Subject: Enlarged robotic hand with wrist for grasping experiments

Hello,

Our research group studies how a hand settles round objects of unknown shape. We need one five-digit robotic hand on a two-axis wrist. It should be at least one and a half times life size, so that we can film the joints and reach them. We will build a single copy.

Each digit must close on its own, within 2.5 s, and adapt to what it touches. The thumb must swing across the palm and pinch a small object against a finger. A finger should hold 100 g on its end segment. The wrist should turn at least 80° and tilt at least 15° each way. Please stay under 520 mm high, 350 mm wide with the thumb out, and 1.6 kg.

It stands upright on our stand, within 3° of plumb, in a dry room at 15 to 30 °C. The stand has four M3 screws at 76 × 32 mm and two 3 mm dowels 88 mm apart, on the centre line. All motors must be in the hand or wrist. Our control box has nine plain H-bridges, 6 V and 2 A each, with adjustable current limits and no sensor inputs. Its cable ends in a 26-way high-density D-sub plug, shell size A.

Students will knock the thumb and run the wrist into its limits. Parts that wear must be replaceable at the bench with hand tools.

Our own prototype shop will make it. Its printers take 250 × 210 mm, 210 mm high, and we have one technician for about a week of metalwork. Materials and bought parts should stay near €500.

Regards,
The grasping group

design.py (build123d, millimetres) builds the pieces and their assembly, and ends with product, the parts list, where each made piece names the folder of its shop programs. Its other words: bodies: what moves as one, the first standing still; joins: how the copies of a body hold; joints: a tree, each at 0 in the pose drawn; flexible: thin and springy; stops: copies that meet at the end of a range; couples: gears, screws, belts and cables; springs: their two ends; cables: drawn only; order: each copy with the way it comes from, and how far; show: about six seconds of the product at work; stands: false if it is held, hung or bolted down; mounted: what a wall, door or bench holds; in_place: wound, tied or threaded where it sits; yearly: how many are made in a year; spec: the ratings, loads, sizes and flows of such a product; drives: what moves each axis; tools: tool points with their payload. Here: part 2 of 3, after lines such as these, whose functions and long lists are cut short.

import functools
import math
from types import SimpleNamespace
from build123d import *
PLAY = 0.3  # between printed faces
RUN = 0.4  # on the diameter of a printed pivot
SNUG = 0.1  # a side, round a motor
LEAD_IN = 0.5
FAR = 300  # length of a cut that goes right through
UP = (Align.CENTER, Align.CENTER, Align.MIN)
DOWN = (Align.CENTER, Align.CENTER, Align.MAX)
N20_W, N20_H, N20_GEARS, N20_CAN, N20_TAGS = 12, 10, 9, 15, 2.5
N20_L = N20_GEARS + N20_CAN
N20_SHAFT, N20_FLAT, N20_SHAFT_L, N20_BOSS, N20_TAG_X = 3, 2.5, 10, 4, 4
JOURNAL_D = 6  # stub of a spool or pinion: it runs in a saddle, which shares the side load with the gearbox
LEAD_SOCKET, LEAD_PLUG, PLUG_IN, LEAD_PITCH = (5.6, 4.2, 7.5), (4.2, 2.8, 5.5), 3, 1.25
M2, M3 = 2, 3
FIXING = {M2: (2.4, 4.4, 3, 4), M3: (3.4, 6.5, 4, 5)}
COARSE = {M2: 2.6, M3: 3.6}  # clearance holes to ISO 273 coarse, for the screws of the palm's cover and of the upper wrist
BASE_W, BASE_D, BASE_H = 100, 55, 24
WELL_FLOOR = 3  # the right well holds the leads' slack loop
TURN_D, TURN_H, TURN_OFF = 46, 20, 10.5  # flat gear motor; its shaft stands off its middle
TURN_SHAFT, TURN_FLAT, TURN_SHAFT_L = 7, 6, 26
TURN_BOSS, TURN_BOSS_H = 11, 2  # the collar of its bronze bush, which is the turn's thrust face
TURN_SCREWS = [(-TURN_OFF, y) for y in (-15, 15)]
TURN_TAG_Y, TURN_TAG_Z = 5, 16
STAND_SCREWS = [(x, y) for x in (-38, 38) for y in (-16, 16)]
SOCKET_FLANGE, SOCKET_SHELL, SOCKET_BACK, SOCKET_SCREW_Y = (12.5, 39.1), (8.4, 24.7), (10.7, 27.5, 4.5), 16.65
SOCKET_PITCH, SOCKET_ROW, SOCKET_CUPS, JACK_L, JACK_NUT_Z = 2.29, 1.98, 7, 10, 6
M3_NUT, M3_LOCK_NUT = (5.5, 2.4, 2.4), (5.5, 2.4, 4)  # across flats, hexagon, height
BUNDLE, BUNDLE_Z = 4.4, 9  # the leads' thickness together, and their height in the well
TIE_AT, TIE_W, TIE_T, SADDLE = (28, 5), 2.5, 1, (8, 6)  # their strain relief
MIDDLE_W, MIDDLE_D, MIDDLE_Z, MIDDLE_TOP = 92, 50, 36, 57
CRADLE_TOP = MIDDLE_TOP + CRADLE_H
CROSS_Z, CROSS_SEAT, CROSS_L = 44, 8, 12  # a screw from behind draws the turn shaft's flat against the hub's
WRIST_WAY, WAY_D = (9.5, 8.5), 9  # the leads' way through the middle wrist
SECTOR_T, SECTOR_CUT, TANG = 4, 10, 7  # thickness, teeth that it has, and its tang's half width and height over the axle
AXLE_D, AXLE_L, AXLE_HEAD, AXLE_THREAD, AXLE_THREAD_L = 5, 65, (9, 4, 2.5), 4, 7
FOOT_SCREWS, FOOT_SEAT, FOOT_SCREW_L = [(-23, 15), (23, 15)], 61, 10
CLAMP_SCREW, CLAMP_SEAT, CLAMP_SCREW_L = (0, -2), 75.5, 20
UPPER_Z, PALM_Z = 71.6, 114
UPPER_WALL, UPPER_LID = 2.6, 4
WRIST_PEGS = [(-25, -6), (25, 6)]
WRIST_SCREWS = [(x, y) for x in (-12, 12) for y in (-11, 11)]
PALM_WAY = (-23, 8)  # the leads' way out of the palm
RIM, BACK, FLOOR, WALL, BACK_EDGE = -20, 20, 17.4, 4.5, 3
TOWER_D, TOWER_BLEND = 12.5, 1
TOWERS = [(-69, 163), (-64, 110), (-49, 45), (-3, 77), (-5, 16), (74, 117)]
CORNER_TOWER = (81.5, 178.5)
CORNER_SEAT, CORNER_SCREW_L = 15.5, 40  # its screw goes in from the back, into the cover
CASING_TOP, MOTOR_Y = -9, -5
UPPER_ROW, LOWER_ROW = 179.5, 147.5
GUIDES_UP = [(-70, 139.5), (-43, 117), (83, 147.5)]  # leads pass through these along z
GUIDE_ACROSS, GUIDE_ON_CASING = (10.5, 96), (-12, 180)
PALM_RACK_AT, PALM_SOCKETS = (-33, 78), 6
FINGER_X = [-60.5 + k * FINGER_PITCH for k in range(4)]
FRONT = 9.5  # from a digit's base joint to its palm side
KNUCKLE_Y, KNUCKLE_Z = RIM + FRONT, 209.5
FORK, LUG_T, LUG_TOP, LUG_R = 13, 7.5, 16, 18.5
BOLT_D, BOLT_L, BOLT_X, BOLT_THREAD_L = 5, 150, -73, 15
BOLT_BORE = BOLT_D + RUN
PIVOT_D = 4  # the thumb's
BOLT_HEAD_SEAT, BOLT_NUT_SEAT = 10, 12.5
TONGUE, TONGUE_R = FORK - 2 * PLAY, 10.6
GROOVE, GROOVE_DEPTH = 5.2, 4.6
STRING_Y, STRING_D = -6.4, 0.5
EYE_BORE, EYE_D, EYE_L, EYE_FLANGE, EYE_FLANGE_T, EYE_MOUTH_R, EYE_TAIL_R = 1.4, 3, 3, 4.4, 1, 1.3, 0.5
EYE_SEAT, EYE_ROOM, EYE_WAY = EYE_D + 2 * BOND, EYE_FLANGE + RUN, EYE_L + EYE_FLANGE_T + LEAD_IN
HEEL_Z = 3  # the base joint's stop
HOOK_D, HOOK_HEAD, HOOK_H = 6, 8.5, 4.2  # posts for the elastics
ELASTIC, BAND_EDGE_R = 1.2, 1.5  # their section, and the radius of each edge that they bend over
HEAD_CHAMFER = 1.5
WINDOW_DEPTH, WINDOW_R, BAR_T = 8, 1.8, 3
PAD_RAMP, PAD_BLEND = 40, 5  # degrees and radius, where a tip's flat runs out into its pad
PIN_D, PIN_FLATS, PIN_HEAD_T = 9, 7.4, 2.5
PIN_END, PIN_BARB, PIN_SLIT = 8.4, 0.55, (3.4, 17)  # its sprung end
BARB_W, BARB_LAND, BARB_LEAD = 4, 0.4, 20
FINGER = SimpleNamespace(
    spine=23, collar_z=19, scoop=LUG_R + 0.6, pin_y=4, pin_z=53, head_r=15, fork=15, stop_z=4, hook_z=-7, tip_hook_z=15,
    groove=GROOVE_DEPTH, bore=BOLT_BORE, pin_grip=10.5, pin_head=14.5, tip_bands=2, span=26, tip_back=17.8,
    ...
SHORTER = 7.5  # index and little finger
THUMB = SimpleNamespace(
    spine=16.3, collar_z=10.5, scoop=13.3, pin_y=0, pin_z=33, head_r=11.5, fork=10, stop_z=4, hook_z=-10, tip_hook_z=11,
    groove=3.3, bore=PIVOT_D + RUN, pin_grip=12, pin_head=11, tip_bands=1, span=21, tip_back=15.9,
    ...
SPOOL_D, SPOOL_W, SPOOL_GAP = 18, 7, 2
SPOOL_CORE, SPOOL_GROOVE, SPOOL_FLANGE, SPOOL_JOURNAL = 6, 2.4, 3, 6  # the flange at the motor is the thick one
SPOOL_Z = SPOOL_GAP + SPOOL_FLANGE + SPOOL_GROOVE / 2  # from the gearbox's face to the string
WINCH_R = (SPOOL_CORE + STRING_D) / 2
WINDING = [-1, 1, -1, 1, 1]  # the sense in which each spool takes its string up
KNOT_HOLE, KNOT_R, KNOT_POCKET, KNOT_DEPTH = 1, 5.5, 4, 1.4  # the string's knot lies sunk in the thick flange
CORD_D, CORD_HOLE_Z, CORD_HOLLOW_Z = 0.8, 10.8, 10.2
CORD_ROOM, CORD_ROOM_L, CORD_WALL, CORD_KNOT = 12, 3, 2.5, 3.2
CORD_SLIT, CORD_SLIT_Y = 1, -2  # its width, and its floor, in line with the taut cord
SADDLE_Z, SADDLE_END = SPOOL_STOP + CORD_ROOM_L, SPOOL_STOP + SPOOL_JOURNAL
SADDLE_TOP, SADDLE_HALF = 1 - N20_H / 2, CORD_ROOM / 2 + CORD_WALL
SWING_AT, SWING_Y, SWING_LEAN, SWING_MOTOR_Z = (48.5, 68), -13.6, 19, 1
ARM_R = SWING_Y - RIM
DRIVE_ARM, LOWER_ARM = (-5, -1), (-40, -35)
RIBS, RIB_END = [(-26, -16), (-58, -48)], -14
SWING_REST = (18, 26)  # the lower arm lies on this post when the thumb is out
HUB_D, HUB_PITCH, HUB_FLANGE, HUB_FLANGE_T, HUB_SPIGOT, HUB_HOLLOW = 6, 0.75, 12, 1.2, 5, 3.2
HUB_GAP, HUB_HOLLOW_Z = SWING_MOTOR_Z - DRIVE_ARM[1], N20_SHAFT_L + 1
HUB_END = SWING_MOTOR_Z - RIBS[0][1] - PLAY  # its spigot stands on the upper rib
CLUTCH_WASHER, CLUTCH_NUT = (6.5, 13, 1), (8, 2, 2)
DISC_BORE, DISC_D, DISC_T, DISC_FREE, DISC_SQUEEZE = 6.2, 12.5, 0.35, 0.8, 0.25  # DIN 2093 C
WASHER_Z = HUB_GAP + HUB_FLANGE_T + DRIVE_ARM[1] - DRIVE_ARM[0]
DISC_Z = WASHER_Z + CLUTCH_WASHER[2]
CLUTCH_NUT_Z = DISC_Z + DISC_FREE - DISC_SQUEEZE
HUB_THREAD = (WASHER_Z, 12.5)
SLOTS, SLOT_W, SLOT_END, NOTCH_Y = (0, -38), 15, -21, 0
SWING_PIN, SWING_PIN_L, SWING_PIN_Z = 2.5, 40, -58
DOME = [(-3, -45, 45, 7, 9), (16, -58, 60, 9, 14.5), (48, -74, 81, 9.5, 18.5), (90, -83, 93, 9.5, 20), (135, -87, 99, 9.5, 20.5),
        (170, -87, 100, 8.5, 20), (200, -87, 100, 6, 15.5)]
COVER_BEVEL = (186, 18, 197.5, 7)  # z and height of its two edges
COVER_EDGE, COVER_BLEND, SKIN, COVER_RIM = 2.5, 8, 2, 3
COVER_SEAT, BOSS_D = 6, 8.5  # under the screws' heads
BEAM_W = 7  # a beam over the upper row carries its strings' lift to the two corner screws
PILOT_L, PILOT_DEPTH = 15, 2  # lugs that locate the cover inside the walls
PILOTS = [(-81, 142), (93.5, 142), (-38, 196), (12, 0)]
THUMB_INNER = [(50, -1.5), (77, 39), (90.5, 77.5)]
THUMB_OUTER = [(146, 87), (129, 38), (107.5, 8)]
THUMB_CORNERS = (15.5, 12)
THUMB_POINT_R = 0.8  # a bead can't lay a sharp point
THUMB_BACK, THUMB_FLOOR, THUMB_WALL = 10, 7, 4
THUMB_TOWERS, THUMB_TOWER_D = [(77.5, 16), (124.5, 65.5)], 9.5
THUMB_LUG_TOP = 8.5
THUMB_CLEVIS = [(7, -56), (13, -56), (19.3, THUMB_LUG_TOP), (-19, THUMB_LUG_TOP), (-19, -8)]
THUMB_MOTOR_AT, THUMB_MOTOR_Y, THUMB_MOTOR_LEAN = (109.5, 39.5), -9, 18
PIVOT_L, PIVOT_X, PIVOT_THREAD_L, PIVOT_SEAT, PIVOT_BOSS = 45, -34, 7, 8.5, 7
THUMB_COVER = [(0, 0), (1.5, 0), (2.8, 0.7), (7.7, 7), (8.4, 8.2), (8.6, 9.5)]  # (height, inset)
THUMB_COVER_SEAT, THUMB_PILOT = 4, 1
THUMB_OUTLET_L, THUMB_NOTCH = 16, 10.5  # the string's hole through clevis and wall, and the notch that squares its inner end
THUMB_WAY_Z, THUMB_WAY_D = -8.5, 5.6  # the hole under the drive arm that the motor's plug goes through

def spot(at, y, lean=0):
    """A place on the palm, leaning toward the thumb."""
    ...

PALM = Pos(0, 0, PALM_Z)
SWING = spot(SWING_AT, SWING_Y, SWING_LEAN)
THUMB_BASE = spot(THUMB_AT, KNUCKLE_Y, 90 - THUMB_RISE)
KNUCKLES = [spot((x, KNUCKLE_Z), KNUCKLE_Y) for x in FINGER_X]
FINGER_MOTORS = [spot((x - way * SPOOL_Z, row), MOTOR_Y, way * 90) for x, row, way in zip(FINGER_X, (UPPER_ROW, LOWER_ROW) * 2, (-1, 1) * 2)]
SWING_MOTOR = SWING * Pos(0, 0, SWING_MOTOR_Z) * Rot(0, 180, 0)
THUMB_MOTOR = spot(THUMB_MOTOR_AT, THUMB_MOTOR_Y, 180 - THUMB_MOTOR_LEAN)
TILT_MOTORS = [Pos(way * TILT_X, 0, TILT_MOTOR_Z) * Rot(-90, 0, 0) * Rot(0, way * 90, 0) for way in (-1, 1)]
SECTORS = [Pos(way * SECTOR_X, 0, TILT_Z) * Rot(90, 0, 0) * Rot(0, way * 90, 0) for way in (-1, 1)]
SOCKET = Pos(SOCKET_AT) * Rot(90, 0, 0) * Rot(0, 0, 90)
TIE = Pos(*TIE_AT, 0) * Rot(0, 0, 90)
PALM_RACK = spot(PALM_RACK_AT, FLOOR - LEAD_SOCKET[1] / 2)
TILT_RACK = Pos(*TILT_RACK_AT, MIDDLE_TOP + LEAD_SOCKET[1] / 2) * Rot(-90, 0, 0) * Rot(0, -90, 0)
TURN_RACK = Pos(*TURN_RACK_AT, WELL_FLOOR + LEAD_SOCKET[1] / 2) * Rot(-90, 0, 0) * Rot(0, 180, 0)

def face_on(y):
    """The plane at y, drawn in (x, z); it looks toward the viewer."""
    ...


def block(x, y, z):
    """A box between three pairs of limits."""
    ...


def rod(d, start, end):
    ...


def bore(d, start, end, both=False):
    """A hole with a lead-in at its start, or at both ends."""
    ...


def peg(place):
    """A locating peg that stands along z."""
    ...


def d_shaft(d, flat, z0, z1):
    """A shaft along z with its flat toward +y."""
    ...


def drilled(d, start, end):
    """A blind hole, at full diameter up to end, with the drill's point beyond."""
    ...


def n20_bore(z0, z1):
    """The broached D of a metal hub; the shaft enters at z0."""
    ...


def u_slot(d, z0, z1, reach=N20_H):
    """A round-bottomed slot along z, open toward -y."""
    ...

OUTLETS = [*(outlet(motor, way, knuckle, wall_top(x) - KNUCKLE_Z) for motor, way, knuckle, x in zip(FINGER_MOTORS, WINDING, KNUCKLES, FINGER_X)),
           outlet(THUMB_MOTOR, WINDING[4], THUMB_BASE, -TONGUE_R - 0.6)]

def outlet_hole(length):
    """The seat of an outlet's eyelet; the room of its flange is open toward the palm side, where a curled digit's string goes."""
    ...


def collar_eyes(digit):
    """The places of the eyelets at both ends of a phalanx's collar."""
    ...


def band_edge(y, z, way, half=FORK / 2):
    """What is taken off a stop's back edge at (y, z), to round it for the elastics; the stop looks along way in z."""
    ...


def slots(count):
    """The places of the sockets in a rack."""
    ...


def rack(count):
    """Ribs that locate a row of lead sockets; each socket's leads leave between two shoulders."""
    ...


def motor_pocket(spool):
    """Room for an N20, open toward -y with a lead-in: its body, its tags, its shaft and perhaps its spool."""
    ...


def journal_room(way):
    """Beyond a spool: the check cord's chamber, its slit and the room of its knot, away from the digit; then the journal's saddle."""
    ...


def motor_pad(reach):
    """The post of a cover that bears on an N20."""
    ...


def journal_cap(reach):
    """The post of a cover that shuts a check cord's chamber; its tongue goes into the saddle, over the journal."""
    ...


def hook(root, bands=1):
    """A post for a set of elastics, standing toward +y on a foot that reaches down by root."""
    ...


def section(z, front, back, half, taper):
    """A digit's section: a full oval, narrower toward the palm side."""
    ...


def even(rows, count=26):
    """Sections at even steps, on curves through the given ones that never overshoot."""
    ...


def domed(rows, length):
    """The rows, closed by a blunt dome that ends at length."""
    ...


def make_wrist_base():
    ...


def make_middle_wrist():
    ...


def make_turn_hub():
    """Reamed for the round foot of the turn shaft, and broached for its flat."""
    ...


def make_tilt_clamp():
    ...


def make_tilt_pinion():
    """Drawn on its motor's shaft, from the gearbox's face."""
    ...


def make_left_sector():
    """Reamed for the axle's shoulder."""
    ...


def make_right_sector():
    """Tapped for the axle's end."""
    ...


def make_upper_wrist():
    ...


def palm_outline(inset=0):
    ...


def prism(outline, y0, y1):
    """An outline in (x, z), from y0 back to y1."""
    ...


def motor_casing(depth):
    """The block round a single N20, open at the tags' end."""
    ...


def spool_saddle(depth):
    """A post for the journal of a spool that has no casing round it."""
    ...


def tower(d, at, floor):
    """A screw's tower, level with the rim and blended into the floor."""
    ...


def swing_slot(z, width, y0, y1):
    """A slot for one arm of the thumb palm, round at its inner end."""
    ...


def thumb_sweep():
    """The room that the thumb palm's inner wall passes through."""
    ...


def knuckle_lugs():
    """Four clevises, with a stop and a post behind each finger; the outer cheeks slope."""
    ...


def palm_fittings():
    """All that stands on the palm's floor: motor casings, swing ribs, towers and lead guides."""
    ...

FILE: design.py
def make_palm():
    with BuildPart() as palm:
        add(prism(palm_outline(), RIM, BACK))
        chamfer(palm.edges().group_by(Axis.Y)[-1], BACK_EDGE)
        add(knuckle_lugs())
        add(prism(palm_outline(WALL), RIM, FLOOR), mode=Mode.SUBTRACT)
        add(palm_fittings())
        add(PALM_RACK * rack(PALM_SOCKETS))
        # knuckle bolt, its head and its nut
        axis = lambda x: (x, KNUCKLE_Y, KNUCKLE_Z)
        mouths = sorted([BOLT_X, *(x + FORK / 2 for x in FINGER_X), *(x - FORK / 2 - LUG_T for x in FINGER_X[1:])])
        for x in mouths:
            add(bore(BOLT_BORE, axis(x), axis(x + LUG_T)), mode=Mode.SUBTRACT)
        add(rod(BOLT_HEAD_SEAT, axis(-FAR), axis(BOLT_X)), mode=Mode.SUBTRACT)
        add(rod(BOLT_NUT_SEAT, axis(BOLT_X + BOLT_L), axis(FAR)), mode=Mode.SUBTRACT)
        for place in OUTLETS[:4]:
            add(place * outlet_hole(WALL + 1), mode=Mode.SUBTRACT)
        # thumb swing: notches for the arms, relief for the thumb palm, the stop, the pin's seat and its way in
        for z in SLOTS:
            add(swing_slot(z, SLOT_W, RIM - 1, NOTCH_Y) & SWING * block((12, FAR), (-FAR, FAR), (-FAR, FAR)), mode=Mode.SUBTRACT)
        add(thumb_sweep(), mode=Mode.SUBTRACT)
        add(SWING * block(SWING_REST, (ARM_R, FLOOR - SWING_Y), LOWER_ARM))
        for z0, z1 in RIBS:
            add(SWING * bore(SWING_PIN + SNUG, (0, 0, z0), (0, 0, min(z1, SWING_PIN_Z + SWING_PIN_L))), mode=Mode.SUBTRACT)
        add(SWING * rod(SWING_PIN + 1, (0, 0, SWING_PIN_Z - 20), (0, 0, SWING_PIN_Z - 1)), mode=Mode.SUBTRACT)
        # inserts for the cover and the wrist, the corner screw's hole, the leads' way out
        _, _, insert, insert_l = FIXING[M2]
        for x, z in TOWERS:
            add(bore(insert, (x, RIM, z), (x, RIM + insert_l + 2, z)), mode=Mode.SUBTRACT)
        for d, y in ((COARSE[M3], RIM), (FIXING[M3][1], CORNER_SEAT)):
            add(spot(CORNER_TOWER, 0) * rod(d, (0, y, 0), (0, BACK, 0)), mode=Mode.SUBTRACT)
        for x, y in WRIST_SCREWS:
            add(bore(FIXING[M3][2], (x, y, 0), (x, y, WALL + 1)), mode=Mode.SUBTRACT)
        for x, y in WRIST_PEGS:
            add(peg(Pos(x, y, 0) * Rot(180, 0, 0)))
        add(bore(WAY_D, (*PALM_WAY, 0), (*PALM_WAY, WALL), both=True), mode=Mode.SUBTRACT)
    return palm.part


def cover_body(skin):
    """The cover's outside, or with skin the room under it."""
    z0, h0, z1, h1 = COVER_BEVEL
    rate = (h1 - h0) / (z1 - z0)
    with BuildPart() as body:
        for z, x0, x1, edge, crown in DOME:
            with BuildSketch(Plane.XY.offset(z)):
                with BuildLine():
                    ThreePointArc((x0, RIM - edge + skin), ((x0 + x1) / 2, RIM - crown + skin), (x1, RIM - edge + skin))
                    Polyline((x1, RIM - edge + skin), (x1, RIM + 5), (x0, RIM + 5), (x0, RIM - edge + skin))
                make_face()
        loft()
        with BuildSketch(Plane.YZ):
            with Locations((skin, -skin / 2)):
                Polygon((RIM - h0 + 10 * rate, z0 - 10), (RIM - h1 - 5 * rate, z1 + 5), (RIM - h0 + 10 * rate, z1 + 5), align=None)
        extrude(amount=FAR, both=True, mode=Mode.SUBTRACT)
        fillet(body.edges(Select.NEW).sort_by(SortBy.LENGTH)[-1], COVER_BLEND - skin)
        add(prism(palm_outline(COVER_RIM if skin else 0), RIM - 30, RIM), mode=Mode.INTERSECT)
        if not skin:
            fillet(body.edges().filter_by(lambda edge: edge.bounding_box().max.Y < RIM - 1 and edge.center().Y > RIM - 12), COVER_EDGE)
    return body.part


def make_palm_cover():
    clear, counterbore = COARSE[M2], FIXING[M2][1]
    crown = RIM - 25
    pads = [(motor, MOTOR_Y) for motor in FINGER_MOTORS] + [(SWING_MOTOR, SWING_Y)]
    keeper = lambda y: SWING * block((-2, 2), (y - SWING_Y, SWING_PIN / 2), (SWING_PIN_Z - PLAY - 4, SWING_PIN_Z - PLAY))  # shuts the swing pin in
    with BuildPart() as room:
        add(cover_body(SKIN))
        with BuildSketch(face_on(RIM)):
            with Locations(*TOWERS):
                Circle(BOSS_D / 2)
            with Locations(CORNER_TOWER):
                Circle(TOWER_D / 2)
            with Locations((0, UPPER_ROW)):
                Rectangle(FAR, BEAM_W)
            with Locations(TOWERS[0]):
                Rectangle(BEAM_W, UPPER_ROW - TOWERS[0][1], align=(Align.CENTER, Align.MIN))
            with Locations(*PILOTS):
                Rectangle(PILOT_L, PILOT_L)
        extrude(amount=RIM - crown, mode=Mode.SUBTRACT)
        for z in SLOTS:
            add(swing_slot(z, SLOT_W + 2 * SKIN, crown, RIM), mode=Mode.SUBTRACT)
        for motor, y in pads:
            add(motor * motor_pad(y - crown), mode=Mode.SUBTRACT)
        for motor in FINGER_MOTORS:
            add(motor * journal_cap(MOTOR_Y - crown), mode=Mode.SUBTRACT)
        add(keeper(crown), mode=Mode.SUBTRACT)
    with BuildPart() as pilots:
        with BuildSketch(face_on(RIM)):
            with Locations(*PILOTS):
                Rectangle(PILOT_L, PILOT_L)
            add(palm_outline(WALL + PLAY), mode=Mode.INTERSECT)
        extrude(amount=PILOT_DEPTH, dir=(0, 1, 0))
        chamfer(pilots.edges().group_by(Axis.Y)[-1], LEAD_IN)
    with BuildPart() as cover:
        add(cover_body(0))
        add(room.part, mode=Mode.SUBTRACT)
        for motor, y in pads:
            add(motor * motor_pad(y - N20_H / 2 - RIM))
        add(keeper(RIM))
        for motor in FINGER_MOTORS:
            add(motor * journal_cap(MOTOR_Y - RIM))
        add(pilots.part)
        add(spot(CORNER_TOWER, RIM) * bore(FIXING[M3][2], (0, 0, 0), (0, -FIXING[M3][3] - 2, 0)), mode=Mode.SUBTRACT)  # for an insert
        for z in SLOTS:
            add(swing_slot(z, SLOT_W, crown, RIM), mode=Mode.SUBTRACT)
        add(thumb_sweep(), mode=Mode.SUBTRACT)
        for x, z in TOWERS:
            add(rod(clear, (x, RIM, z), (x, crown, z)), mode=Mode.SUBTRACT)
            add(rod(counterbore, (x, RIM - COVER_SEAT, z), (x, crown, z)), mode=Mode.SUBTRACT)
    return cover.part


# ---------------------------------------------------------------- thumb palm

@functools.cache
def thumb_outline(inset=0):
    with BuildSketch() as outline:
        with BuildLine():
            ThreePointArc(*THUMB_INNER)
            Line(THUMB_INNER[-1], THUMB_OUTER[0])
            ThreePointArc(*THUMB_OUTER)
            Line(THUMB_OUTER[-1], THUMB_INNER[0])
        make_face()
        for corner, radius in zip((THUMB_OUTER[0], THUMB_OUTER[-1]), THUMB_CORNERS):
            fillet(outline.vertices().sort_by_distance((*corner, 0))[0], radius)
        if inset:
            offset(amount=-inset, kind=Kind.INTERSECTION)
        fillet(outline.vertices().sort_by(Axis.X)[0], THUMB_POINT_R)
    return outline.sketch


def thumb_clevis():
    back = THUMB_BACK - KNUCKLE_Y
    with BuildPart() as clevis:
        with BuildSketch(face_on(-FRONT)) as cheeks:
            Polygon(*THUMB_CLEVIS, align=None)
            fillet(cheeks.vertices().group_by(Axis.Y)[-1], LEAD_IN)
        extrude(amount=-FRONT - back)
        with BuildSketch(Plane.YZ):
            Circle(THUMB.scoop - 0.6)
            Rectangle(FRONT, THUMB_LUG_TOP, align=(Align.MAX, Align.MIN))
            with Locations((0, HEEL_Z)):
                Rectangle(2 * back, FAR, align=(Align.CENTER, Align.MAX))
        extrude(amount=FAR, both=True, mode=Mode.INTERSECT)
    return THUMB_BASE * clevis.part


def thumb_arms():
    with BuildPart() as arms:
        for (z0, z1), reach in ((DRIVE_ARM, 40), (LOWER_ARM, 36)):
            with BuildSketch(Plane.XY.offset(z0)):
                Circle(ARM_R)
                Rectangle(reach, 2 * ARM_R, align=(Align.MIN, Align.CENTER))
            extrude(amount=z1 - z0)
        fillet(arms.edges().group_by(Axis.Z)[0], LEAD_IN)
        # the drive arm's eye is stepped down under the hub's flange
        top, bottom = DRIVE_ARM[1] - HUB_FLANGE_T, SWING_MOTOR_Z - WASHER_Z
        add(rod(HUB_FLANGE, (0, 0, bottom), (0, 0, top)))
        add(rod(2 * ARM_R + 1, (0, 0, top), (0, 0, DRIVE_ARM[1])), mode=Mode.SUBTRACT)
        add(bore(HUB_D + 2 * SNUG, (0, 0, top), (0, 0, bottom)), mode=Mode.SUBTRACT)
        add(bore(SWING_PIN + RUN, (0, 0, LOWER_ARM[0]), (0, 0, LOWER_ARM[1])), mode=Mode.SUBTRACT)
    return SWING * arms.part


def make_swing_hub():
    """Drawn on its motor's shaft, from the gearbox's face."""
    flange, body, spigot, shoulder = HUB_FLANGE / 2, HUB_D / 2, HUB_SPIGOT / 2, HUB_GAP + HUB_FLANGE_T
    with BuildPart() as hub:
        with BuildSketch(Plane.XZ):
            Polygon((0, HUB_GAP), (flange, HUB_GAP), (flange, shoulder), (body, shoulder), (body, HUB_THREAD[1] - body + spigot), (spigot, HUB_THREAD[1]),
                    (spigot, HUB_END), (0, HUB_END), align=None)
        revolve(axis=Axis.Z)
        add(n20_bore(HUB_GAP, HUB_END), mode=Mode.SUBTRACT)
        add(drilled(HUB_HOLLOW, (0, 0, HUB_END), (0, 0, HUB_HOLLOW_Z)), mode=Mode.SUBTRACT)  # shortens the broach's cut
    return hub.part


def make_thumb_palm():
    _, _, insert, insert_l = FIXING[M2]
    deep, half = THUMB_FLOOR + 1, FORK / 2
    with BuildPart() as housing:
        loft([face_on(y) * thumb_outline(inset).face() for y, inset in ((RIM, 0), (THUMB_BACK - BACK_EDGE, 0), (THUMB_BACK, BACK_EDGE))], ruled=True)
        add(THUMB_BASE * rod(PIVOT_SEAT, (PIVOT_X - 20, 0, 0), (PIVOT_X, 0, 0)), mode=Mode.SUBTRACT)
        fillet(housing.edges(Select.NEW).filter_by(GeomType.CIRCLE, reverse=True).filter_by(GeomType.LINE, reverse=True), LEAD_IN)  # the seat's mouth
        add(thumb_clevis())
        add(thumb_arms())
        pivot_boss = THUMB_BASE * block((-FAR, 0), (-PIVOT_BOSS, FAR), (-PIVOT_BOSS, FAR))
        add(prism(thumb_outline(THUMB_WALL), RIM, THUMB_FLOOR) - pivot_boss, mode=Mode.SUBTRACT)
        add(THUMB_MOTOR * block((-1.5, 1.5), (N20_H / 2, deep - THUMB_MOTOR_Y), (-38, -N20_L)))  # rib from the casing to the wall
        add(THUMB_MOTOR * motor_casing(deep - THUMB_MOTOR_Y))
        add(THUMB_MOTOR * spool_saddle(deep - THUMB_MOTOR_Y))
        add(THUMB_MOTOR * journal_room(WINDING[4]), mode=Mode.SUBTRACT)
        add(THUMB_MOTOR * (motor_pocket(0) & block((-FAR, FAR), (RIM - THUMB_MOTOR_Y, FAR), (-FAR, 2))), mode=Mode.SUBTRACT)
        for x, z in THUMB_TOWERS:
            add(tower(THUMB_TOWER_D, (x, z), THUMB_FLOOR))
            add(bore(insert, (x, RIM, z), (x, RIM + insert_l + 2, z)), mode=Mode.SUBTRACT)
        # the clevis: its slot, the elastic's recess and post, the pivot, the string's hole
        add(THUMB_BASE * block((-half, half), (-FRONT, TONGUE_R + 0.6), (-TONGUE_R - 0.6, HEEL_Z)), mode=Mode.SUBTRACT)
        add(THUMB_BASE * block((-half, half), (-FRONT, FAR), (HEEL_Z, FAR)), mode=Mode.SUBTRACT)
        add(THUMB_BASE * block((-half, half), (THUMB.spine, FAR), (THUMB.hook_z - HOOK_HEAD / 2 - 2, HEEL_Z)), mode=Mode.SUBTRACT)
        add(THUMB_BASE * band_edge(THUMB.spine, HEEL_Z, 1), mode=Mode.SUBTRACT)
        add(THUMB_BASE * Pos(0, THUMB.spine, THUMB.hook_z) * hook(1))
        for x0, x1 in ((PIVOT_X, -half), (half, PIVOT_X + PIVOT_L)):
            add(THUMB_BASE * bore(THUMB.bore, (x0, 0, 0), (x1, 0, 0)), mode=Mode.SUBTRACT)
        with BuildSketch(Plane(THUMB_BASE * Pos(PIVOT_X + PIVOT_L, 0, 0) * Rot(0, 90, 0))):
            RegularPolygon(M3_NUT[0] / 2 + SNUG, 6, major_radius=False)  # holds the M3 nut
        extrude(amount=20, mode=Mode.SUBTRACT)
        add(OUTLETS[4] * outlet_hole(THUMB_OUTLET_L), mode=Mode.SUBTRACT)
        add(OUTLETS[4] * block((-EYE_ROOM, 0), (-FRONT, EYE_SEAT), (-THUMB_OUTLET_L, -THUMB_NOTCH)), mode=Mode.SUBTRACT)
        add(SWING * rod(THUMB_WAY_D, (30, 0, THUMB_WAY_Z), (44, 0, THUMB_WAY_Z)), mode=Mode.SUBTRACT)
    return housing.part


def make_thumb_cover():
    clear, counterbore, _, _ = FIXING[M2]
    with BuildPart() as cover:
        loft([face_on(RIM - height) * thumb_outline(inset).face() for height, inset in THUMB_COVER], ruled=True)
        (_, low), (_, high), gap = *THUMB_TOWERS, THUMB_TOWER_D / 2 + PLAY
        add(prism(thumb_outline(THUMB_WALL + PLAY), RIM, RIM + THUMB_PILOT) & block((0, FAR), (RIM, 0), (low + gap, high - gap)))  # pilot, between the towers
        add(THUMB_MOTOR * motor_pad(THUMB_MOTOR_Y - N20_H / 2 - RIM))
        add(THUMB_MOTOR * journal_cap(THUMB_MOTOR_Y - RIM) & prism(thumb_outline(THUMB_WALL + PLAY), RIM, 0))
        for x, z in THUMB_TOWERS:
            add(rod(clear, (x, RIM, z), (x, RIM - 20, z)), mode=Mode.SUBTRACT)
            add(rod(counterbore, (x, RIM - THUMB_COVER_SEAT, z), (x, RIM - 20, z)), mode=Mode.SUBTRACT)
    return cover.part


# ---------------------------------------------------------------- digits

def tongue_end(radius, edge):
    """A round end about x, its edges broken to lead it into a fork."""
    with BuildPart() as end:
        Cylinder(radius, TONGUE, rotation=(0, 90, 0))
        chamfer(end.edges().filter_by(GeomType.CIRCLE), edge)
    return end.part

def phalanx(digit):
    half, collar_top = TONGUE / 2, digit.collar[-1][0]
    stop = digit.pin_z + digit.stop_z
    with BuildPart() as piece:
        # collar, flared into a hood at the back, with a channel for the elastics; it is cut back round the lugs that it swings over
        loft([section(*row) for row in digit.collar])
        add(block((-half, half), (digit.spine, FAR), (-FAR, FAR)), mode=Mode.SUBTRACT)
        with BuildSketch(Plane.YZ):
            Circle(digit.scoop)
            with Locations((0, digit.collar_z)):
                Rectangle(FAR, FAR, align=Align.MAX)
        extrude(amount=FAR, both=True, mode=Mode.SUBTRACT)
        # tongue, with a stop at each end of its back
        for y, z, radius, edge in ((0, 0, TONGUE_R, LEAD_IN), (digit.pin_y, digit.pin_z, digit.head_r, HEAD_CHAMFER)):
            add(Pos(0, y, z) * tongue_end(radius, edge))
        with BuildSketch(Plane.YZ):
            Polygon((-FRONT, 0), (0, 0), (0, HEEL_Z), (digit.spine, HEEL_Z), (digit.spine, stop), (-FRONT, stop), align=None)
        extrude(amount=half, both=True)
        for z, way in ((HEEL_Z, -1), (stop, 1)):
            add(band_edge(digit.spine, z, way), mode=Mode.SUBTRACT)
        add(block((-FAR, FAR), (-FAR, -FRONT), (-FAR, FAR)), mode=Mode.SUBTRACT)  # flat palm side
        add(Pos(0, digit.spine, digit.hook_z + digit.span) * hook(1))
        add(Pos(0, digit.spine, digit.pin_z + digit.tip_hook_z - digit.span) * hook(1, digit.tip_bands))
        # the string's grooves, its tunnel through the collar, and room at each end to lay an eyelet in
        for z0, z1, depth in ((-TONGUE_R, digit.collar_z - 1, GROOVE_DEPTH), (collar_top, FAR, digit.groove)):
            with BuildSketch(Plane.XY.offset(z0)):
                with Locations((0, -FRONT)):
                    RectangleRounded(GROOVE, 2 * depth, 1.5)
            extrude(amount=z1 - z0, mode=Mode.SUBTRACT)
        add(rod(EYE_SEAT, *(place.position for place in collar_eyes(digit))), mode=Mode.SUBTRACT)
        for z in (digit.collar_z - 1 - EYE_WAY, collar_top):
            add(Pos(0, STRING_Y, 0) * u_slot(EYE_ROOM, z, z + EYE_WAY), mode=Mode.SUBTRACT)
        add(bore(digit.bore, (-half, 0, 0), (half, 0, 0), both=True), mode=Mode.SUBTRACT)
        add(bore(PIN_D + RUN, (-half, digit.pin_y, digit.pin_z), (half, digit.pin_y, digit.pin_z), both=True), mode=Mode.SUBTRACT)
    return piece.part


def tip_window(front, top):
    """The round-floored window in a tip's palm side, its upper corners rounded."""
    with BuildPart() as window:
        with BuildSketch():
            with Locations((0, front)):
                RectangleRounded(FORK, 2 * WINDOW_DEPTH, 4)
        extrude(amount=top)
        fillet(window.edges().group_by(Axis.Z)[-1], WINDOW_R)
    return window.part


def tip(digit, shorter=0, head_side=1):
    """Built about its pin."""
    drop = lambda z: z - shorter * min(max((z - 10) / 45, 0), 1)
    front, half = -FRONT - digit.pin_y, FORK / 2
    z0, z1 = (drop(z) for z in digit.recess)
    with BuildPart() as piece:
        loft([section(*row) for row in even(domed([(drop(z), *rest) for z, *rest in digit.tip], drop(digit.length)))])
        # flat palm side, and the fork's round end
        with BuildSketch(Plane.YZ) as side:
            Polygon((front, -digit.fork), (20, -digit.fork), (20, 100), (front - 30, 100),
                    (front - 30, z1 + 1 + 30 / math.tan(math.radians(PAD_RAMP))), (front, z1 + 1), align=None)
            fillet(side.vertices().sort_by_distance((front, z1 + 1, 0))[0], PAD_BLEND)
            fillet(side.vertices().group_by(Axis.Y)[0].sort_by(Axis.X)[0], -front)
            fillet(side.vertices().group_by(Axis.Y)[0].sort_by(Axis.X)[-1], digit.fork)
        extrude(amount=FAR, both=True, mode=Mode.INTERSECT)
        with BuildSketch(Plane.YZ):
            Circle(digit.head_r + 0.5)
            with Locations((0, digit.stop_z)):
                Rectangle(FAR, FAR, align=(Align.CENTER, Align.MAX))
            with Locations((-2, digit.ceiling)):
                Rectangle(FAR, FAR, align=Align.MAX)
        extrude(amount=half, both=True, mode=Mode.SUBTRACT)
        add(band_edge(digit.tip_back, digit.stop_z, -1), mode=Mode.SUBTRACT)
        # window, cross recess, and the way under the bar that the string is tied round
        add(tip_window(front, drop(digit.window)), mode=Mode.SUBTRACT)
        with BuildSketch(face_on(front + WINDOW_DEPTH)):
            with Locations((0, (z0 + z1) / 2)):
                RectangleRounded(FORK + 0.5, z1 - z0, WINDOW_R)
        extrude(amount=WINDOW_DEPTH + 2, mode=Mode.SUBTRACT)
        add(block((-3, 3), (front + BAR_T, front + WINDOW_DEPTH - 1), (digit.ceiling, z0 + 1)), mode=Mode.SUBTRACT)
        # the pin's bore, the pocket of its head and the seat of its barbs
        add(bore(PIN_END + 0.2, (-head_side * half, 0, 0), (-head_side * FAR, 0, 0)), mode=Mode.SUBTRACT)
        add(rod(PIN_D + 0.2, (0, 0, 0), (head_side * FAR, 0, 0)), mode=Mode.SUBTRACT)
        add(block((head_side * digit.pin_grip, head_side * FAR), (-PIN_FLATS / 2 - 0.2, PIN_FLATS / 2 + 0.2), (-digit.pin_head / 2 - 0.2, digit.pin_head / 2 + 0.2)), mode=Mode.SUBTRACT)
        add(rod(PIN_END + 2 * PIN_BARB + 1, (-head_side * digit.pin_grip, 0, 0), (-head_side * FAR, 0, 0)), mode=Mode.SUBTRACT)
        add(Pos(0, digit.spine - digit.pin_y, digit.tip_hook_z) * hook(3, digit.tip_bands))
    return piece.part


def pin(digit):
    """A snap pin along x, its head toward +x; the flats let it lie on the printer's bed."""
    r, end, grip, step = PIN_D / 2, PIN_END / 2, digit.pin_grip, -TONGUE / 2
    catch, nose = -grip - PLAY, -grip - PIN_HEAD_T
    nose_r = end + PIN_BARB - (catch - BARB_LAND - nose) * math.tan(math.radians(BARB_LEAD))
    with BuildPart() as barbs:  # narrow, so that they bend the prongs straight inward
        with BuildSketch():
            Polygon((catch, 0), (catch, end + PIN_BARB), (catch - BARB_LAND, end + PIN_BARB), (nose, nose_r), (nose, 0), align=None)
        revolve(axis=Axis.X)
        add(block((-FAR, FAR), (-BARB_W / 2, BARB_W / 2), (-FAR, FAR)), mode=Mode.INTERSECT)
    with BuildPart() as piece:
        with BuildSketch():
            Polygon((grip, 0), (grip, r), (step + 0.6, r), (step, end), (nose + LEAD_IN, end), (nose, end - LEAD_IN), (nose, 0), align=None)
        revolve(axis=Axis.X)
        add(barbs.part)
        add(block((grip, grip + PIN_HEAD_T), (-r, r), (-digit.pin_head / 2, digit.pin_head / 2)))
        add(block((-FAR, FAR), (-PIN_FLATS / 2, PIN_FLATS / 2), (-FAR, FAR)), mode=Mode.INTERSECT)
        with BuildSketch(Plane.XZ):
            with Locations((-grip - PIN_HEAD_T, 0)):
                SlotOverall(2 * PIN_SLIT[1], PIN_SLIT[0])
        extrude(amount=FAR, both=True, mode=Mode.SUBTRACT)
    return piece.part


def make_phalanx():
    return phalanx(FINGER)


def make_thumb_phalanx():
    return phalanx(THUMB)


def make_long_fingertip():
    return tip(FINGER)


def make_short_fingertip():
    return tip(FINGER, SHORTER)


def make_thumb_tip():
    return tip(THUMB, head_side=-1)


def make_finger_pin():
    return pin(FINGER)


def make_thumb_pin():
    return pin(THUMB)


def make_spool():
    """Drawn on its motor's shaft, from the gearbox's face."""
    z0, z1, core, rim = SPOOL_GAP, SPOOL_GAP + SPOOL_W, SPOOL_CORE / 2, SPOOL_D / 2
    near, far, end = z0 + SPOOL_FLANGE, z0 + SPOOL_FLANGE + SPOOL_GROOVE, z1 + SPOOL_JOURNAL
    with BuildPart() as spool:
        with BuildSketch(Plane.XZ):
            Polygon((0, z0), (rim, z0), (rim, near), (core, near), (core, far), (rim, far), (rim, z1), (0, z1), align=None)
        revolve(axis=Axis.Z)
        add(rod(JOURNAL_D, (0, 0, z1), (0, 0, end)))
        chamfer(spool.edges().group_by(Axis.Z)[-1], PLAY)
        add(n20_bore(z0, end), mode=Mode.SUBTRACT)
        # the string's knot pocket and hole; the hollow and the hole of the check cord's
        add(drilled(KNOT_POCKET, (0, -KNOT_R, z0), (0, -KNOT_R, z0 + KNOT_DEPTH)), mode=Mode.SUBTRACT)
        add(rod(KNOT_HOLE, (0, -KNOT_R, z0), (0, -KNOT_R, near)), mode=Mode.SUBTRACT)
        add(drilled(KNOT_POCKET, (0, 0, end), (0, 0, CORD_HOLLOW_Z)), mode=Mode.SUBTRACT)
        add(rod(KNOT_HOLE, (0, 0, CORD_HOLE_Z), (0, -JOURNAL_D, CORD_HOLE_Z)), mode=Mode.SUBTRACT)
    return spool.part


# ---------------------------------------------------------------- bought parts

def make_n20_motor():
    with BuildPart() as motor:
        for z, t in ((0, 1.2), (-4.6, 0.8), (1 - N20_GEARS, 1)):  # the gearbox's three plates
            with Locations((0, 0, z)):
                Box(N20_W, N20_H, t, align=DOWN)
        with Locations((N20_W / 2 - 1.1, 1.1 - N20_H / 2, -0.5), (1.1 - N20_W / 2, N20_H / 2 - 1.1, -0.5)):
            Cylinder(1, N20_GEARS - 1, align=DOWN)  # posts
        with Locations((-1.8, -1.8, -5), (2.6, 2, -5)):
            Cylinder(2.6, N20_GEARS - 5.5, align=DOWN)  # middle gears
        Cylinder(N20_BOSS / 2, 0.8, align=UP)
        Cylinder(N20_SHAFT / 2 + 0.03, 4, mode=Mode.SUBTRACT)
        with BuildSketch(Plane.XY.offset(-N20_GEARS)):
            Circle(N20_W / 2)
            Rectangle(N20_W + 1, N20_H, mode=Mode.INTERSECT)
        extrude(amount=-N20_CAN)
        with Locations((0, 0, -N20_L)):
            Cylinder(2.5, 1, align=DOWN)  # rear bearing
            with Locations((-N20_TAG_X, 0), (N20_TAG_X, 0)):
                Box(0.4, 1.8, N20_TAGS, align=DOWN)
    return motor.part


def make_n20_shaft():
    with BuildPart() as shaft:
        add(rod(N20_SHAFT, (0, 0, -4.4), (0, 0, 1)))
        add(d_shaft(N20_SHAFT, N20_FLAT, 1, N20_SHAFT_L))
        with BuildSketch(Plane.XY.offset(-4.4)):
            Circle(3.3)
            with PolarLocations(3.5, 22):
                Rectangle(0.9, 0.5)  # teeth of the last gear
        extrude(amount=2.8)
    return shaft.part


def make_turn_motor():
    """Flat gear motor: its face on z = 0, the shaft on the z axis."""
    with BuildPart() as motor:
        with Locations((-TURN_OFF, 0, 0)):
            Cylinder(TURN_D / 2, TURN_H, align=DOWN)
        chamfer(motor.edges().filter_by(GeomType.CIRCLE), LEAD_IN)
        Cylinder(TURN_BOSS / 2, TURN_BOSS_H, align=UP)
        add(rod(TURN_SHAFT + 0.06, (0, 0, -10), (0, 0, TURN_BOSS_H)), mode=Mode.SUBTRACT)
        for x, y in TURN_SCREWS:
            add(rod(M3, (x, y, -TURN_H), (x, y, 5 - TURN_H)), mode=Mode.SUBTRACT)
        with Locations(*[(TURN_D / 2 - TURN_OFF, way * TURN_TAG_Y, TURN_TAG_Z - BASE_H) for way in (-1, 1)]):
            Box(5, 2, 0.5)  # tags
    return motor.part


def make_turn_shaft():
    with BuildPart() as shaft:
        add(rod(TURN_SHAFT, (0, 0, -10), (0, 0, MIDDLE_Z - BASE_H - 1)))
        add(d_shaft(TURN_SHAFT, TURN_FLAT, MIDDLE_Z - BASE_H - 1, TURN_SHAFT_L))
        add(rod(M3, (0, -TURN_SHAFT, CROSS_Z - BASE_H), (0, TURN_SHAFT, CROSS_Z - BASE_H)), mode=Mode.SUBTRACT)
    return shaft.part


def socket_cup(row, column):
    return Vector(row * SOCKET_ROW, (column - 4) * SOCKET_PITCH, SOCKET_CUPS)


def make_socket():
    """26-way D-sub: the back of its flange on z = 0, solder cups up."""
    w, l = SOCKET_SHELL
    with BuildPart() as socket:
        with BuildSketch():
            RectangleRounded(*SOCKET_FLANGE, 1)
            with Locations((0, -SOCKET_SCREW_Y), (0, SOCKET_SCREW_Y)):
                Circle(1.6, mode=Mode.SUBTRACT)
        extrude(amount=-1)
        with BuildSketch(Plane.XY.offset(-1)) as shell:  # its D shape is the key
            Trapezoid(l, w, 80, rotation=90)
            fillet(shell.vertices(), 2.5)
        extrude(amount=-6)
        with BuildSketch():
            RectangleRounded(*SOCKET_BACK[:2], 2.5)
        extrude(amount=SOCKET_BACK[2])
        cups = [socket_cup(row, k) for row in (-1, 1) for k in range(9)] + [socket_cup(0, k + 0.5) for k in range(8)]
        with Locations(*cups):
            Cylinder(0.65, SOCKET_CUPS - SOCKET_BACK[2], align=DOWN)
            with Locations((0, 0, -SOCKET_CUPS - 3)):
                Cylinder(0.45, 4, align=DOWN, mode=Mode.SUBTRACT)
    return socket.part


def make_jack_screw():
    """Holds the socket, and takes the plug's 4-40 screw."""
    with BuildPart() as screw:
        with BuildSketch():
            RegularPolygon(4.75 / 2, 6, major_radius=False)
        extrude(amount=4.8)
        Cylinder(M3 / 2, JACK_L, align=DOWN)
        add(rod(2.85, (0, 0, 0.8), (0, 0, 4.8)), mode=Mode.SUBTRACT)
    return screw.part


def make_lead_plug():
    w, t, l = LEAD_PLUG
    with BuildPart() as plug:
        add(block((-w / 2, w / 2), (-t / 2, t / 2), (-PLUG_IN, l - PLUG_IN)))
        chamfer(plug.edges().filter_by(Axis.Z).group_by(Axis.Y)[0], 0.8)  # its key
    return plug.part


def make_lead_socket():
    with BuildPart() as socket:
        Box(*LEAD_SOCKET, align=DOWN)
        add(make_lead_plug(), mode=Mode.SUBTRACT)
    return socket.part


def make_cable_tie():
    """Drawn tight round the leads and the saddle's roof, and cut off at its head."""
    low, high, half = WELL_FLOOR + TIE_T + 2 * PLAY, BUNDLE_Z + BUNDLE / 2, SADDLE[1] / 2
    with BuildPart() as tie:
        with BuildSketch(Plane.YZ):
            with Locations((0, (low + high) / 2)):
                RectangleRounded(2 * (half + TIE_T), high - low + 2 * TIE_T, TIE_T)
                Rectangle(2 * half, high - low, mode=Mode.SUBTRACT)
        extrude(amount=TIE_W / 2, both=True)
        add(block((-2.2, 2.2), (-half - 3.5, -half), (high - 3.5, high + TIE_T)))
    return tie.part


def make_eyelet():
    """Its flange stands on z = 0, its body points to -z."""
    hole, body, flange = EYE_BORE / 2, EYE_D / 2, EYE_FLANGE / 2
    with BuildPart() as eyelet:
        with BuildSketch(Plane.XZ) as profile:
            Polygon((hole, -EYE_L), (body, -EYE_L), (body, 0), (flange, 0), (flange, EYE_FLANGE_T), (hole, EYE_FLANGE_T), align=None)
            for corner, radius in (((hole, EYE_FLANGE_T), EYE_MOUTH_R), ((hole, -EYE_L), EYE_TAIL_R), ((body, -EYE_L), EYE_TAIL_R / 2)):
                fillet(profile.vertices().sort_by_distance((*corner, 0))[0], radius)
        revolve(axis=Axis.Z)
    return eyelet.part


def make_washer(hole, d, thickness):
    with BuildPart() as washer:
        with BuildSketch():
            Circle(d / 2)
            Circle(hole / 2, mode=Mode.SUBTRACT)
        extrude(amount=thickness)
    return washer.part


def make_disc_spring():
    """As it sits, squeezed: its outer edge on z = 0."""
    height = DISC_FREE - DISC_SQUEEZE
    with BuildPart() as disc:
        with BuildSketch(Plane.XZ):
            Polygon((DISC_D / 2, 0), (DISC_D / 2, DISC_T), (DISC_BORE / 2, height), (DISC_BORE / 2, height - DISC_T), align=None)
        revolve(axis=Axis.Z)
    return disc.part


def make_elastic(span):
    """A latex ring as it lies stretched over two posts, the first on the y axis."""
    with BuildPart() as band:
        with BuildSketch(face_on(0.2)):
            with Locations((0, span / 2)):
                SlotCenterToCenter(span, HOOK_D + 2 * ELASTIC, rotation=90)
                SlotCenterToCenter(span, HOOK_D, rotation=90, mode=Mode.SUBTRACT)
        extrude(amount=-ELASTIC)
    return band.part


def socket_screw(head, head_h, key, *shank):
    """Head on z = 0, and below it each (diameter, length) of the shank."""
    with BuildPart() as screw:
        Cylinder(head / 2, head_h, align=UP)
        chamfer(screw.edges().group_by(Axis.Z)[-1], head / 20)
        with BuildSketch(Plane.XY.offset(head_h)):
            RegularPolygon(key / 2, 6, major_radius=False)
        extrude(amount=-0.55 * head_h, mode=Mode.SUBTRACT)
        z = 0
        for d, length in shank:
            add(rod(d, (0, 0, z), (0, 0, z - length)))
            z -= length
        chamfer(screw.edges().group_by(Axis.Z)[0], 0.12 * shank[-1][0])
    return screw.part


def make_cap_screw(thread, length):
    return socket_screw(*{M2: (3.8, 2, 1.5), M3: (5.5, 3, 2.5)}[thread], (thread, length))


def make_countersunk_screw(length):
    with BuildPart() as screw:
        Cone(M3 / 2, 3.36, 1.86, align=DOWN)
        Cylinder(M3 / 2, length, align=DOWN)
        with BuildSketch():
            RegularPolygon(1, 6, major_radius=False)
        extrude(amount=-1.3, mode=Mode.SUBTRACT)
    return screw.part


def make_nut(thread, flats, hexagon, height):
    with BuildPart() as nut:
        with BuildSketch():
            RegularPolygon(flats / 2, 6, major_radius=False)
        extrude(amount=hexagon)
        Cylinder(0.47 * flats, height, align=UP)
        Cylinder(thread / 2, height, align=UP, mode=Mode.SUBTRACT)
    return nut.part


def make_insert(thread, length):
    with BuildPart() as insert:
        Cylinder(FIXING[thread][2] / 2, length, align=DOWN)
        Cylinder(thread / 2, length, align=DOWN, mode=Mode.SUBTRACT)
    return insert.part


def make_swing_pin():
    with BuildPart() as dowel:
        Cylinder(SWING_PIN / 2, SWING_PIN_L, align=UP)
        chamfer(dowel.edges().filter_by(GeomType.CIRCLE), 0.2)
    return dowel.part


def at_pin(digit):
    return Pos(0, digit.pin_y, digit.pin_z)


DIGITS = [(PALM * knuckle, FINGER) for knuckle in KNUCKLES] + [(PALM * THUMB_BASE, THUMB)]
DIGIT_MOTORS = [PALM * motor for motor in (*FINGER_MOTORS, THUMB_MOTOR)]
PINS = [base * at_pin(digit) for base, digit in DIGITS]
# (digit, joint, place). Two bands at a finger's middle joint offset the string's longer lever there, so both joints start at about 4.5 N.
ELASTICS = [(k, joint, base * Pos(0, digit.spine + band * ELASTIC, z)) for k, (base, digit) in enumerate(DIGITS)
            for joint, (z, bands) in enumerate(((digit.hook_z, 1), (digit.pin_z + digit.tip_hook_z - digit.span, digit.tip_bands))) for band in range(bands)]
# Three eyelets a digit: in its palm, then at the lower and the upper end of its collar
EYELETS = [place for (base, digit), first in zip(DIGITS, OUTLETS) for place in (PALM * first, *(base * eye for eye in collar_eyes(digit)))]
FINGER_BANDS = sum(k < 4 for k, _, _ in ELASTICS)
# The connectors of the five digit motors, the swing motor, the two tilt motors and the turn motor
CONNECTORS = [*(PALM * PALM_RACK * slots(PALM_SOCKETS)[k] for k in (0, 1, 2, 3, 5, 4)), *(TILT_RACK * place for place in slots(2)), TURN_RACK]

if __name__ == "__main__":
    flip, from_front, from_behind, from_left = Rot(180, 0, 0), Rot(90, 0, 0), Rot(-90, 0, 0), Rot(0, -90, 0)
    n20_motor, n20_shaft, spool, pinion = make_n20_motor(), make_n20_shaft(), make_spool(), make_tilt_pinion()
    elastic, thumb_elastic, lead_socket, lead_plug = make_elastic(FINGER.span), make_elastic(THUMB.span), make_lead_socket(), make_lead_plug()
    finger_phalanx, long_tip, short_tip, finger_pin = make_phalanx(), make_long_fingertip(), make_short_fingertip(), make_finger_pin()
    m2_insert, m3_insert, m3_short_insert = make_insert(M2, 4), make_insert(M3, 5), make_insert(M3, 4)
    cover_screw, thumb_cover_screw = make_cap_screw(M2, COVER_SEAT + 4), make_cap_screw(M2, THUMB_COVER_SEAT + 4)
    wrist_screw, foot_screw, motor_screw = make_cap_screw(M3, 8), make_cap_screw(M3, FOOT_SCREW_L), make_countersunk_screw(8)
    jack_screw, jack_nut, eyelet = make_jack_screw(), make_nut(M3, *M3_NUT), make_eyelet()
    assembly = Compound(children=[
        Location() * make_wrist_base(),  # Wrist base-1
        Pos(0, 0, BASE_H) * make_turn_motor(),  # Turn motor-1
        Pos(0, 0, BASE_H) * make_turn_shaft(),  # Turn shaft-1
        *[Pos(x, y, 0) * flip * motor_screw for x, y in TURN_SCREWS],  # Motor screw
        SOCKET * make_socket(),  # Socket-1
        *[SOCKET * Pos(0, way * SOCKET_SCREW_Y, -1) * flip * jack_screw for way in (-1, 1)],  # Jack screw
        *[SOCKET * Pos(0, way * SOCKET_SCREW_Y, JACK_NUT_Z) * jack_nut for way in (-1, 1)],  # Jack nut
        TIE * make_cable_tie(),  # Cable tie-1
        *[Pos(x, y, 0) * flip * m3_insert for x, y in STAND_SCREWS],  # M3 insert
        Location() * make_middle_wrist(),  # Middle wrist-1
        Location() * make_turn_hub(),  # Turn hub-1
        Location((0, CROSS_SEAT, CROSS_Z), (-90, 0, 0)) * make_cap_screw(M3, CROSS_L),  # Cross bolt-1
        *[Pos(x, y, MIDDLE_TOP) * m3_insert for x, y in FOOT_SCREWS],  # M3 insert
        Pos(*CLAMP_SCREW, CRADLE_TOP) * m3_insert,  # M3 insert-7
        *[place * n20_motor for place in TILT_MOTORS],  # Tilt motor
        *[place * n20_shaft for place in TILT_MOTORS],  # Tilt shaft
        *[place * pinion for place in TILT_MOTORS],  # Tilt pinion
        Location() * make_tilt_clamp(),  # Tilt clamp-1
        Pos(*CLAMP_SCREW, CLAMP_SEAT) * make_cap_screw(M3, CLAMP_SCREW_L),  # Clamp screw-1
        *[Pos(x, y, FOOT_SEAT) * foot_screw for x, y in FOOT_SCREWS],  # Foot screw
        SECTORS[0] * make_left_sector(),  # Left sector-1
        SECTORS[1] * make_right_sector(),  # Right sector-1
        SECTORS[0] * Pos(0, 0, SECTOR_T) * socket_screw(*AXLE_HEAD, (AXLE_D, AXLE_L), (AXLE_THREAD, AXLE_THREAD_L)),  # Tilt axle-1
        Location() * make_upper_wrist(),  # Upper wrist-1
        *[Pos(x, y, PALM_Z - UPPER_LID) * flip * wrist_screw for x, y in WRIST_SCREWS],  # Wrist screw
        PALM * make_palm(),  # Palm-1
        *[Pos(x, y, PALM_Z) * flip * m3_short_insert for x, y in WRIST_SCREWS],  # Short M3 insert
        *[PALM * spot(at, RIM) * from_front * m2_insert for at in TOWERS + THUMB_TOWERS],  # M2 insert
        PALM * make_palm_cover(),  # Palm cover-1
        *[PALM * spot(at, RIM - COVER_SEAT) * from_front * cover_screw for at in TOWERS],  # Cover screw
        PALM * spot(CORNER_TOWER, RIM) * from_behind * m3_insert,  # M3 insert-8
        PALM * spot(CORNER_TOWER, CORNER_SEAT) * from_behind * make_cap_screw(M3, CORNER_SCREW_L),  # Corner screw-1
        *[place * n20_motor for place in DIGIT_MOTORS],  # Digit motor
        *[place * n20_shaft for place in DIGIT_MOTORS],  # Digit shaft
        *[place * spool for place in DIGIT_MOTORS],  # Spool
        PALM * spot((BOLT_X, KNUCKLE_Z), KNUCKLE_Y) * from_left * socket_screw(9, 4, 2.5, (BOLT_D, BOLT_L), (4, BOLT_THREAD_L)),  # Knuckle bolt-1
        PALM * spot((BOLT_X + BOLT_L, KNUCKLE_Z), KNUCKLE_Y, 90) * make_nut(4, 7, 3.2, 5),  # Knuckle nut-1
        *[PALM * knuckle * finger_phalanx for knuckle in KNUCKLES],  # Phalanx
        *[PINS[k] * short_tip for k in (0, 3)],  # Short fingertip
        *[PINS[k] * long_tip for k in (1, 2)],  # Long fingertip
        *[place * finger_pin for place in PINS[:4]],  # Finger pin
        PALM * SWING_MOTOR * n20_motor,  # Swing motor-1
        PALM * SWING_MOTOR * n20_shaft,  # Swing shaft-1
        PALM * SWING_MOTOR * make_swing_hub(),  # Swing hub-1
        PALM * SWING_MOTOR * Pos(0, 0, WASHER_Z) * make_washer(*CLUTCH_WASHER),  # Clutch washer-1
        PALM * SWING_MOTOR * Pos(0, 0, DISC_Z) * make_disc_spring(),  # Clutch spring-1
        PALM * SWING_MOTOR * Pos(0, 0, CLUTCH_NUT_Z) * make_nut(HUB_D, *CLUTCH_NUT),  # Clutch nut-1
        PALM * SWING * Pos(0, 0, SWING_PIN_Z) * make_swing_pin(),  # Swing pin-1
        PALM * make_thumb_palm(),  # Thumb palm-1
        PALM * make_thumb_cover(),  # Thumb cover-1
        *[PALM * spot(at, RIM - THUMB_COVER_SEAT) * from_front * thumb_cover_screw for at in THUMB_TOWERS],  # Thumb cover screw
        PALM * THUMB_BASE * Pos(PIVOT_X, 0, 0) * from_left * socket_screw(7, 3, 2, (PIVOT_D, PIVOT_L), (M3, PIVOT_THREAD_L)),  # Thumb pivot-1
        PALM * THUMB_BASE * Pos(PIVOT_X + PIVOT_L, 0, 0) * Rot(0, 90, 0) * make_nut(M3, *M3_LOCK_NUT),  # Thumb nut-1
        PALM * THUMB_BASE * make_thumb_phalanx(),  # Thumb phalanx-1
        PINS[4] * make_thumb_tip(),  # Thumb tip-1
        PINS[4] * Rot(0, 0, 180) * make_thumb_pin(),  # Thumb pin-1
        *[place * eyelet for place in EYELETS],  # Eyelet
        *[place * elastic for _, _, place in ELASTICS[:FINGER_BANDS]],  # Elastic
        *[place * thumb_elastic for _, _, place in ELASTICS[FINGER_BANDS:]],  # Thumb elastic
        *[place * lead_socket for place in CONNECTORS],  # Lead socket
        *[place * lead_plug for place in CONNECTORS],  # Lead plug
    ])


# ---------------------------------------------------------------- strings and leads

NAMES = ["little", "ring", "middle", "index", "thumb"]
HOSTS = ["palm"] * 4 + ["thumb palm"]
LEAD_D, LANE = 0.9, 1.05
ON_FLOOR, OVER_CASING, UNDER_ARM = FLOOR - 1.7, MOTOR_Y - 7.5, DRIVE_ARM[0] - 1.4


def on(body, place, *points):
    """Points of a body, given in the frame at place."""
    return [(body, (place * Pos(p)).position) for p in points]


def cable(d, finish, way, radius):
    """A cable along straight runs between the points of its way, with a bend of that radius at each."""
    runs = [b[1] - a[1] for a, b in zip(way, way[1:])]
    through = [(way[0][0], way[0][1], runs[0])]
    for k, ((body, corner), before, after) in enumerate(zip(way[1:], runs, runs[1:])):
        room = min(before.length * (0.9 if k == 0 else 0.47), after.length * (0.9 if k == len(runs) - 2 else 0.47))
        cut = min(max(radius * math.tan(math.radians(before.get_angle(after) / 2)), 1), room)
        through += [(body, corner - before.normalized() * cut, before), (body, corner + after.normalized() * cut, after)]
    through.append((way[-1][0], way[-1][1], runs[-1]))
    return {"d": d, "finish": finish, "through": [[body, [round(v, 2) for v in at], [round(v, 3) for v in run.normalized()]] for body, at, run in through]}


def beside(way, shift):
    """The same way, a constant distance to one side: shift is that distance at its start."""
    runs = [(b[1] - a[1]).normalized() for a, b in zip(way, way[1:])]
    shift = Vector(shift) - runs[0] * runs[0].dot(Vector(shift))
    out = [(way[0][0], way[0][1] + shift)]
    for (body, corner), before, after in zip(way[1:], runs, runs[1:]):
        mitre = (before + after).normalized()
        out.append((body, corner + shift - before * (shift.dot(mitre) / before.dot(mitre))))
        shift -= mitre * (2 * shift.dot(mitre))
    return out + [(way[-1][0], way[-1][1] + shift)]


def string(k):
    """From its knot in the spool's flange once round the core, through three eyelets, to the bar in the tip: braided line, 300 N."""
    name, (_, digit), way = NAMES[k], DIGITS[k], WINDING[k]
    first, lower, upper = EYELETS[3 * k:3 * k + 3]
    front, near = -FRONT - digit.pin_y, SPOOL_GAP + SPOOL_FLANGE + STRING_D / 2
    window = digit.window - SHORTER * (k in (0, 3)) * (digit.window - 10) / 45
    r, leaves = WINCH_R + 0.1, math.tan(math.radians(45 - outlet_lean(k) / 2))
    turn = [(way * u * r, v * r, near + (SPOOL_Z - near) * n / 3) for n, (u, v) in enumerate(((-1, -0.3), (-1, 1), (1, 1), (1, -leaves)))]
    path = (on(f"{name} spool", DIGIT_MOTORS[k], *[(0, -KNOT_R, z) for z in (SPOOL_GAP + KNOT_DEPTH, near - STRING_D, near + STRING_D)], *turn)
            + on(HOSTS[k], first, (0, 0, EYE_FLANGE_T))
            + on(f"{name} phalanx", lower, (0, 0, EYE_FLANGE_T + 1)) + on(f"{name} phalanx", upper, (0, 0, EYE_FLANGE_T + 1))
            + on(f"{name} tip", PINS[k], (0, front + BAR_T / 2, window - 5), (0, front + BAR_T + STRING_D, window - 1), (0, front + BAR_T + STRING_D, window + 5)))
    return cable(STRING_D, "#3a3a3a twine", path, 3)


def outlet_lean(k):
    """The angle by which a string heads toward the cover as it leaves its spool."""
    return math.degrees(math.asin(-Plane(OUTLETS[k]).z_dir.Y))


def check_cord(k):
    """Taut with the digit straight, after one turn on the journal; 2.4 turns on it is taut again, wound the other way: braided line, 600 N."""
    way, r, slit = WINDING[k], (JOURNAL_D + CORD_D) / 2 + 0.1, SADDLE_Z - CORD_SLIT / 2
    corners = ((0, -1), (1, -1), (1, 1), (-1, 1), (-1, -1), (0.3, -1))
    turn = [(way * u * r, v * r, CORD_HOLE_Z + (slit - CORD_HOLE_Z) * n / (len(corners) - 1)) for n, (u, v) in enumerate(corners)]
    path = (on(f"{NAMES[k]} spool", DIGIT_MOTORS[k], (0, 0, CORD_HOLE_Z), (0, CORD_D - r, CORD_HOLE_Z), *turn)
            + on(HOSTS[k], DIGIT_MOTORS[k], *[(way * x, CORD_SLIT_Y - CORD_D / 2 - SNUG, slit) for x in (CORD_ROOM / 2 - SNUG, SADDLE_HALF + CORD_KNOT / 2)]))
    return cable(CORD_D, "#3a3a3a twine", path, r)


# Both leads of each motor in the palms, from above its tags to above its plug
(LEFT_GUIDE, _), (MID_GUIDE, _), (RIGHT_GUIDE, _) = GUIDES_UP
PLUG_X, ACROSS_Z = [place.position.X for place in CONNECTORS], GUIDE_ACROSS[1]

ROUTES = [
    on("palm", PALM, (-34, OVER_CASING, 167), (-46, ON_FLOOR, 167), (-60, ON_FLOOR, 167), (-60, ON_FLOOR, 155), (LEFT_GUIDE, ON_FLOOR, 150),
       (LEFT_GUIDE, ON_FLOOR, 129), (MID_GUIDE - LANE, ON_FLOOR, 127), (MID_GUIDE - LANE, ON_FLOOR, 105), (PLUG_X[0], ON_FLOOR, 95)),
    on("palm", PALM, (-47, OVER_CASING, 129), (MID_GUIDE + LANE, ON_FLOOR, 127), (MID_GUIDE + LANE, ON_FLOOR, 105), (PLUG_X[1], ON_FLOOR, 95)),
    on("palm", PALM, (60, OVER_CASING, 167), (70, ON_FLOOR, 167), (RIGHT_GUIDE, ON_FLOOR, 167), (RIGHT_GUIDE, ON_FLOOR, 128), (28, ON_FLOOR, 128),
       (22, ON_FLOOR + 0.5, ACROSS_Z + LANE), (PLUG_X[2], ON_FLOOR + 0.5, ACROSS_Z + LANE)),
    on("palm", PALM, (33, OVER_CASING, 129), (30, ON_FLOOR - 2, 122), (25, ON_FLOOR - 0.7, ACROSS_Z), (PLUG_X[3], ON_FLOOR - 0.7, ACROSS_Z)),
    on("thumb palm", PALM, (92, THUMB_MOTOR_Y - 7.5, 55)) + on("thumb palm", PALM * SWING, (49, 0, UNDER_ARM), (13, 0, UNDER_ARM), (5, 7, UNDER_ARM), (0, 8.5, -13.5))
    + on("palm", PALM * SWING, (-3, 14, -13.5), (-9, ON_FLOOR - SWING_Y - 2, -11))
    + on("palm", PALM, (10, ON_FLOOR - 1, 60), (10, ON_FLOOR - 1, 87.5), (PLUG_X[4], ON_FLOOR - 1, 87.5)),  # a bow on the floor gives slack for the swing
    on("palm", PALM, (42, SWING_Y - 7.5, 98), (32, ON_FLOOR + 0.5, ACROSS_Z - LANE), (PLUG_X[5], ON_FLOOR + 0.5, ACROSS_Z - LANE)),
]
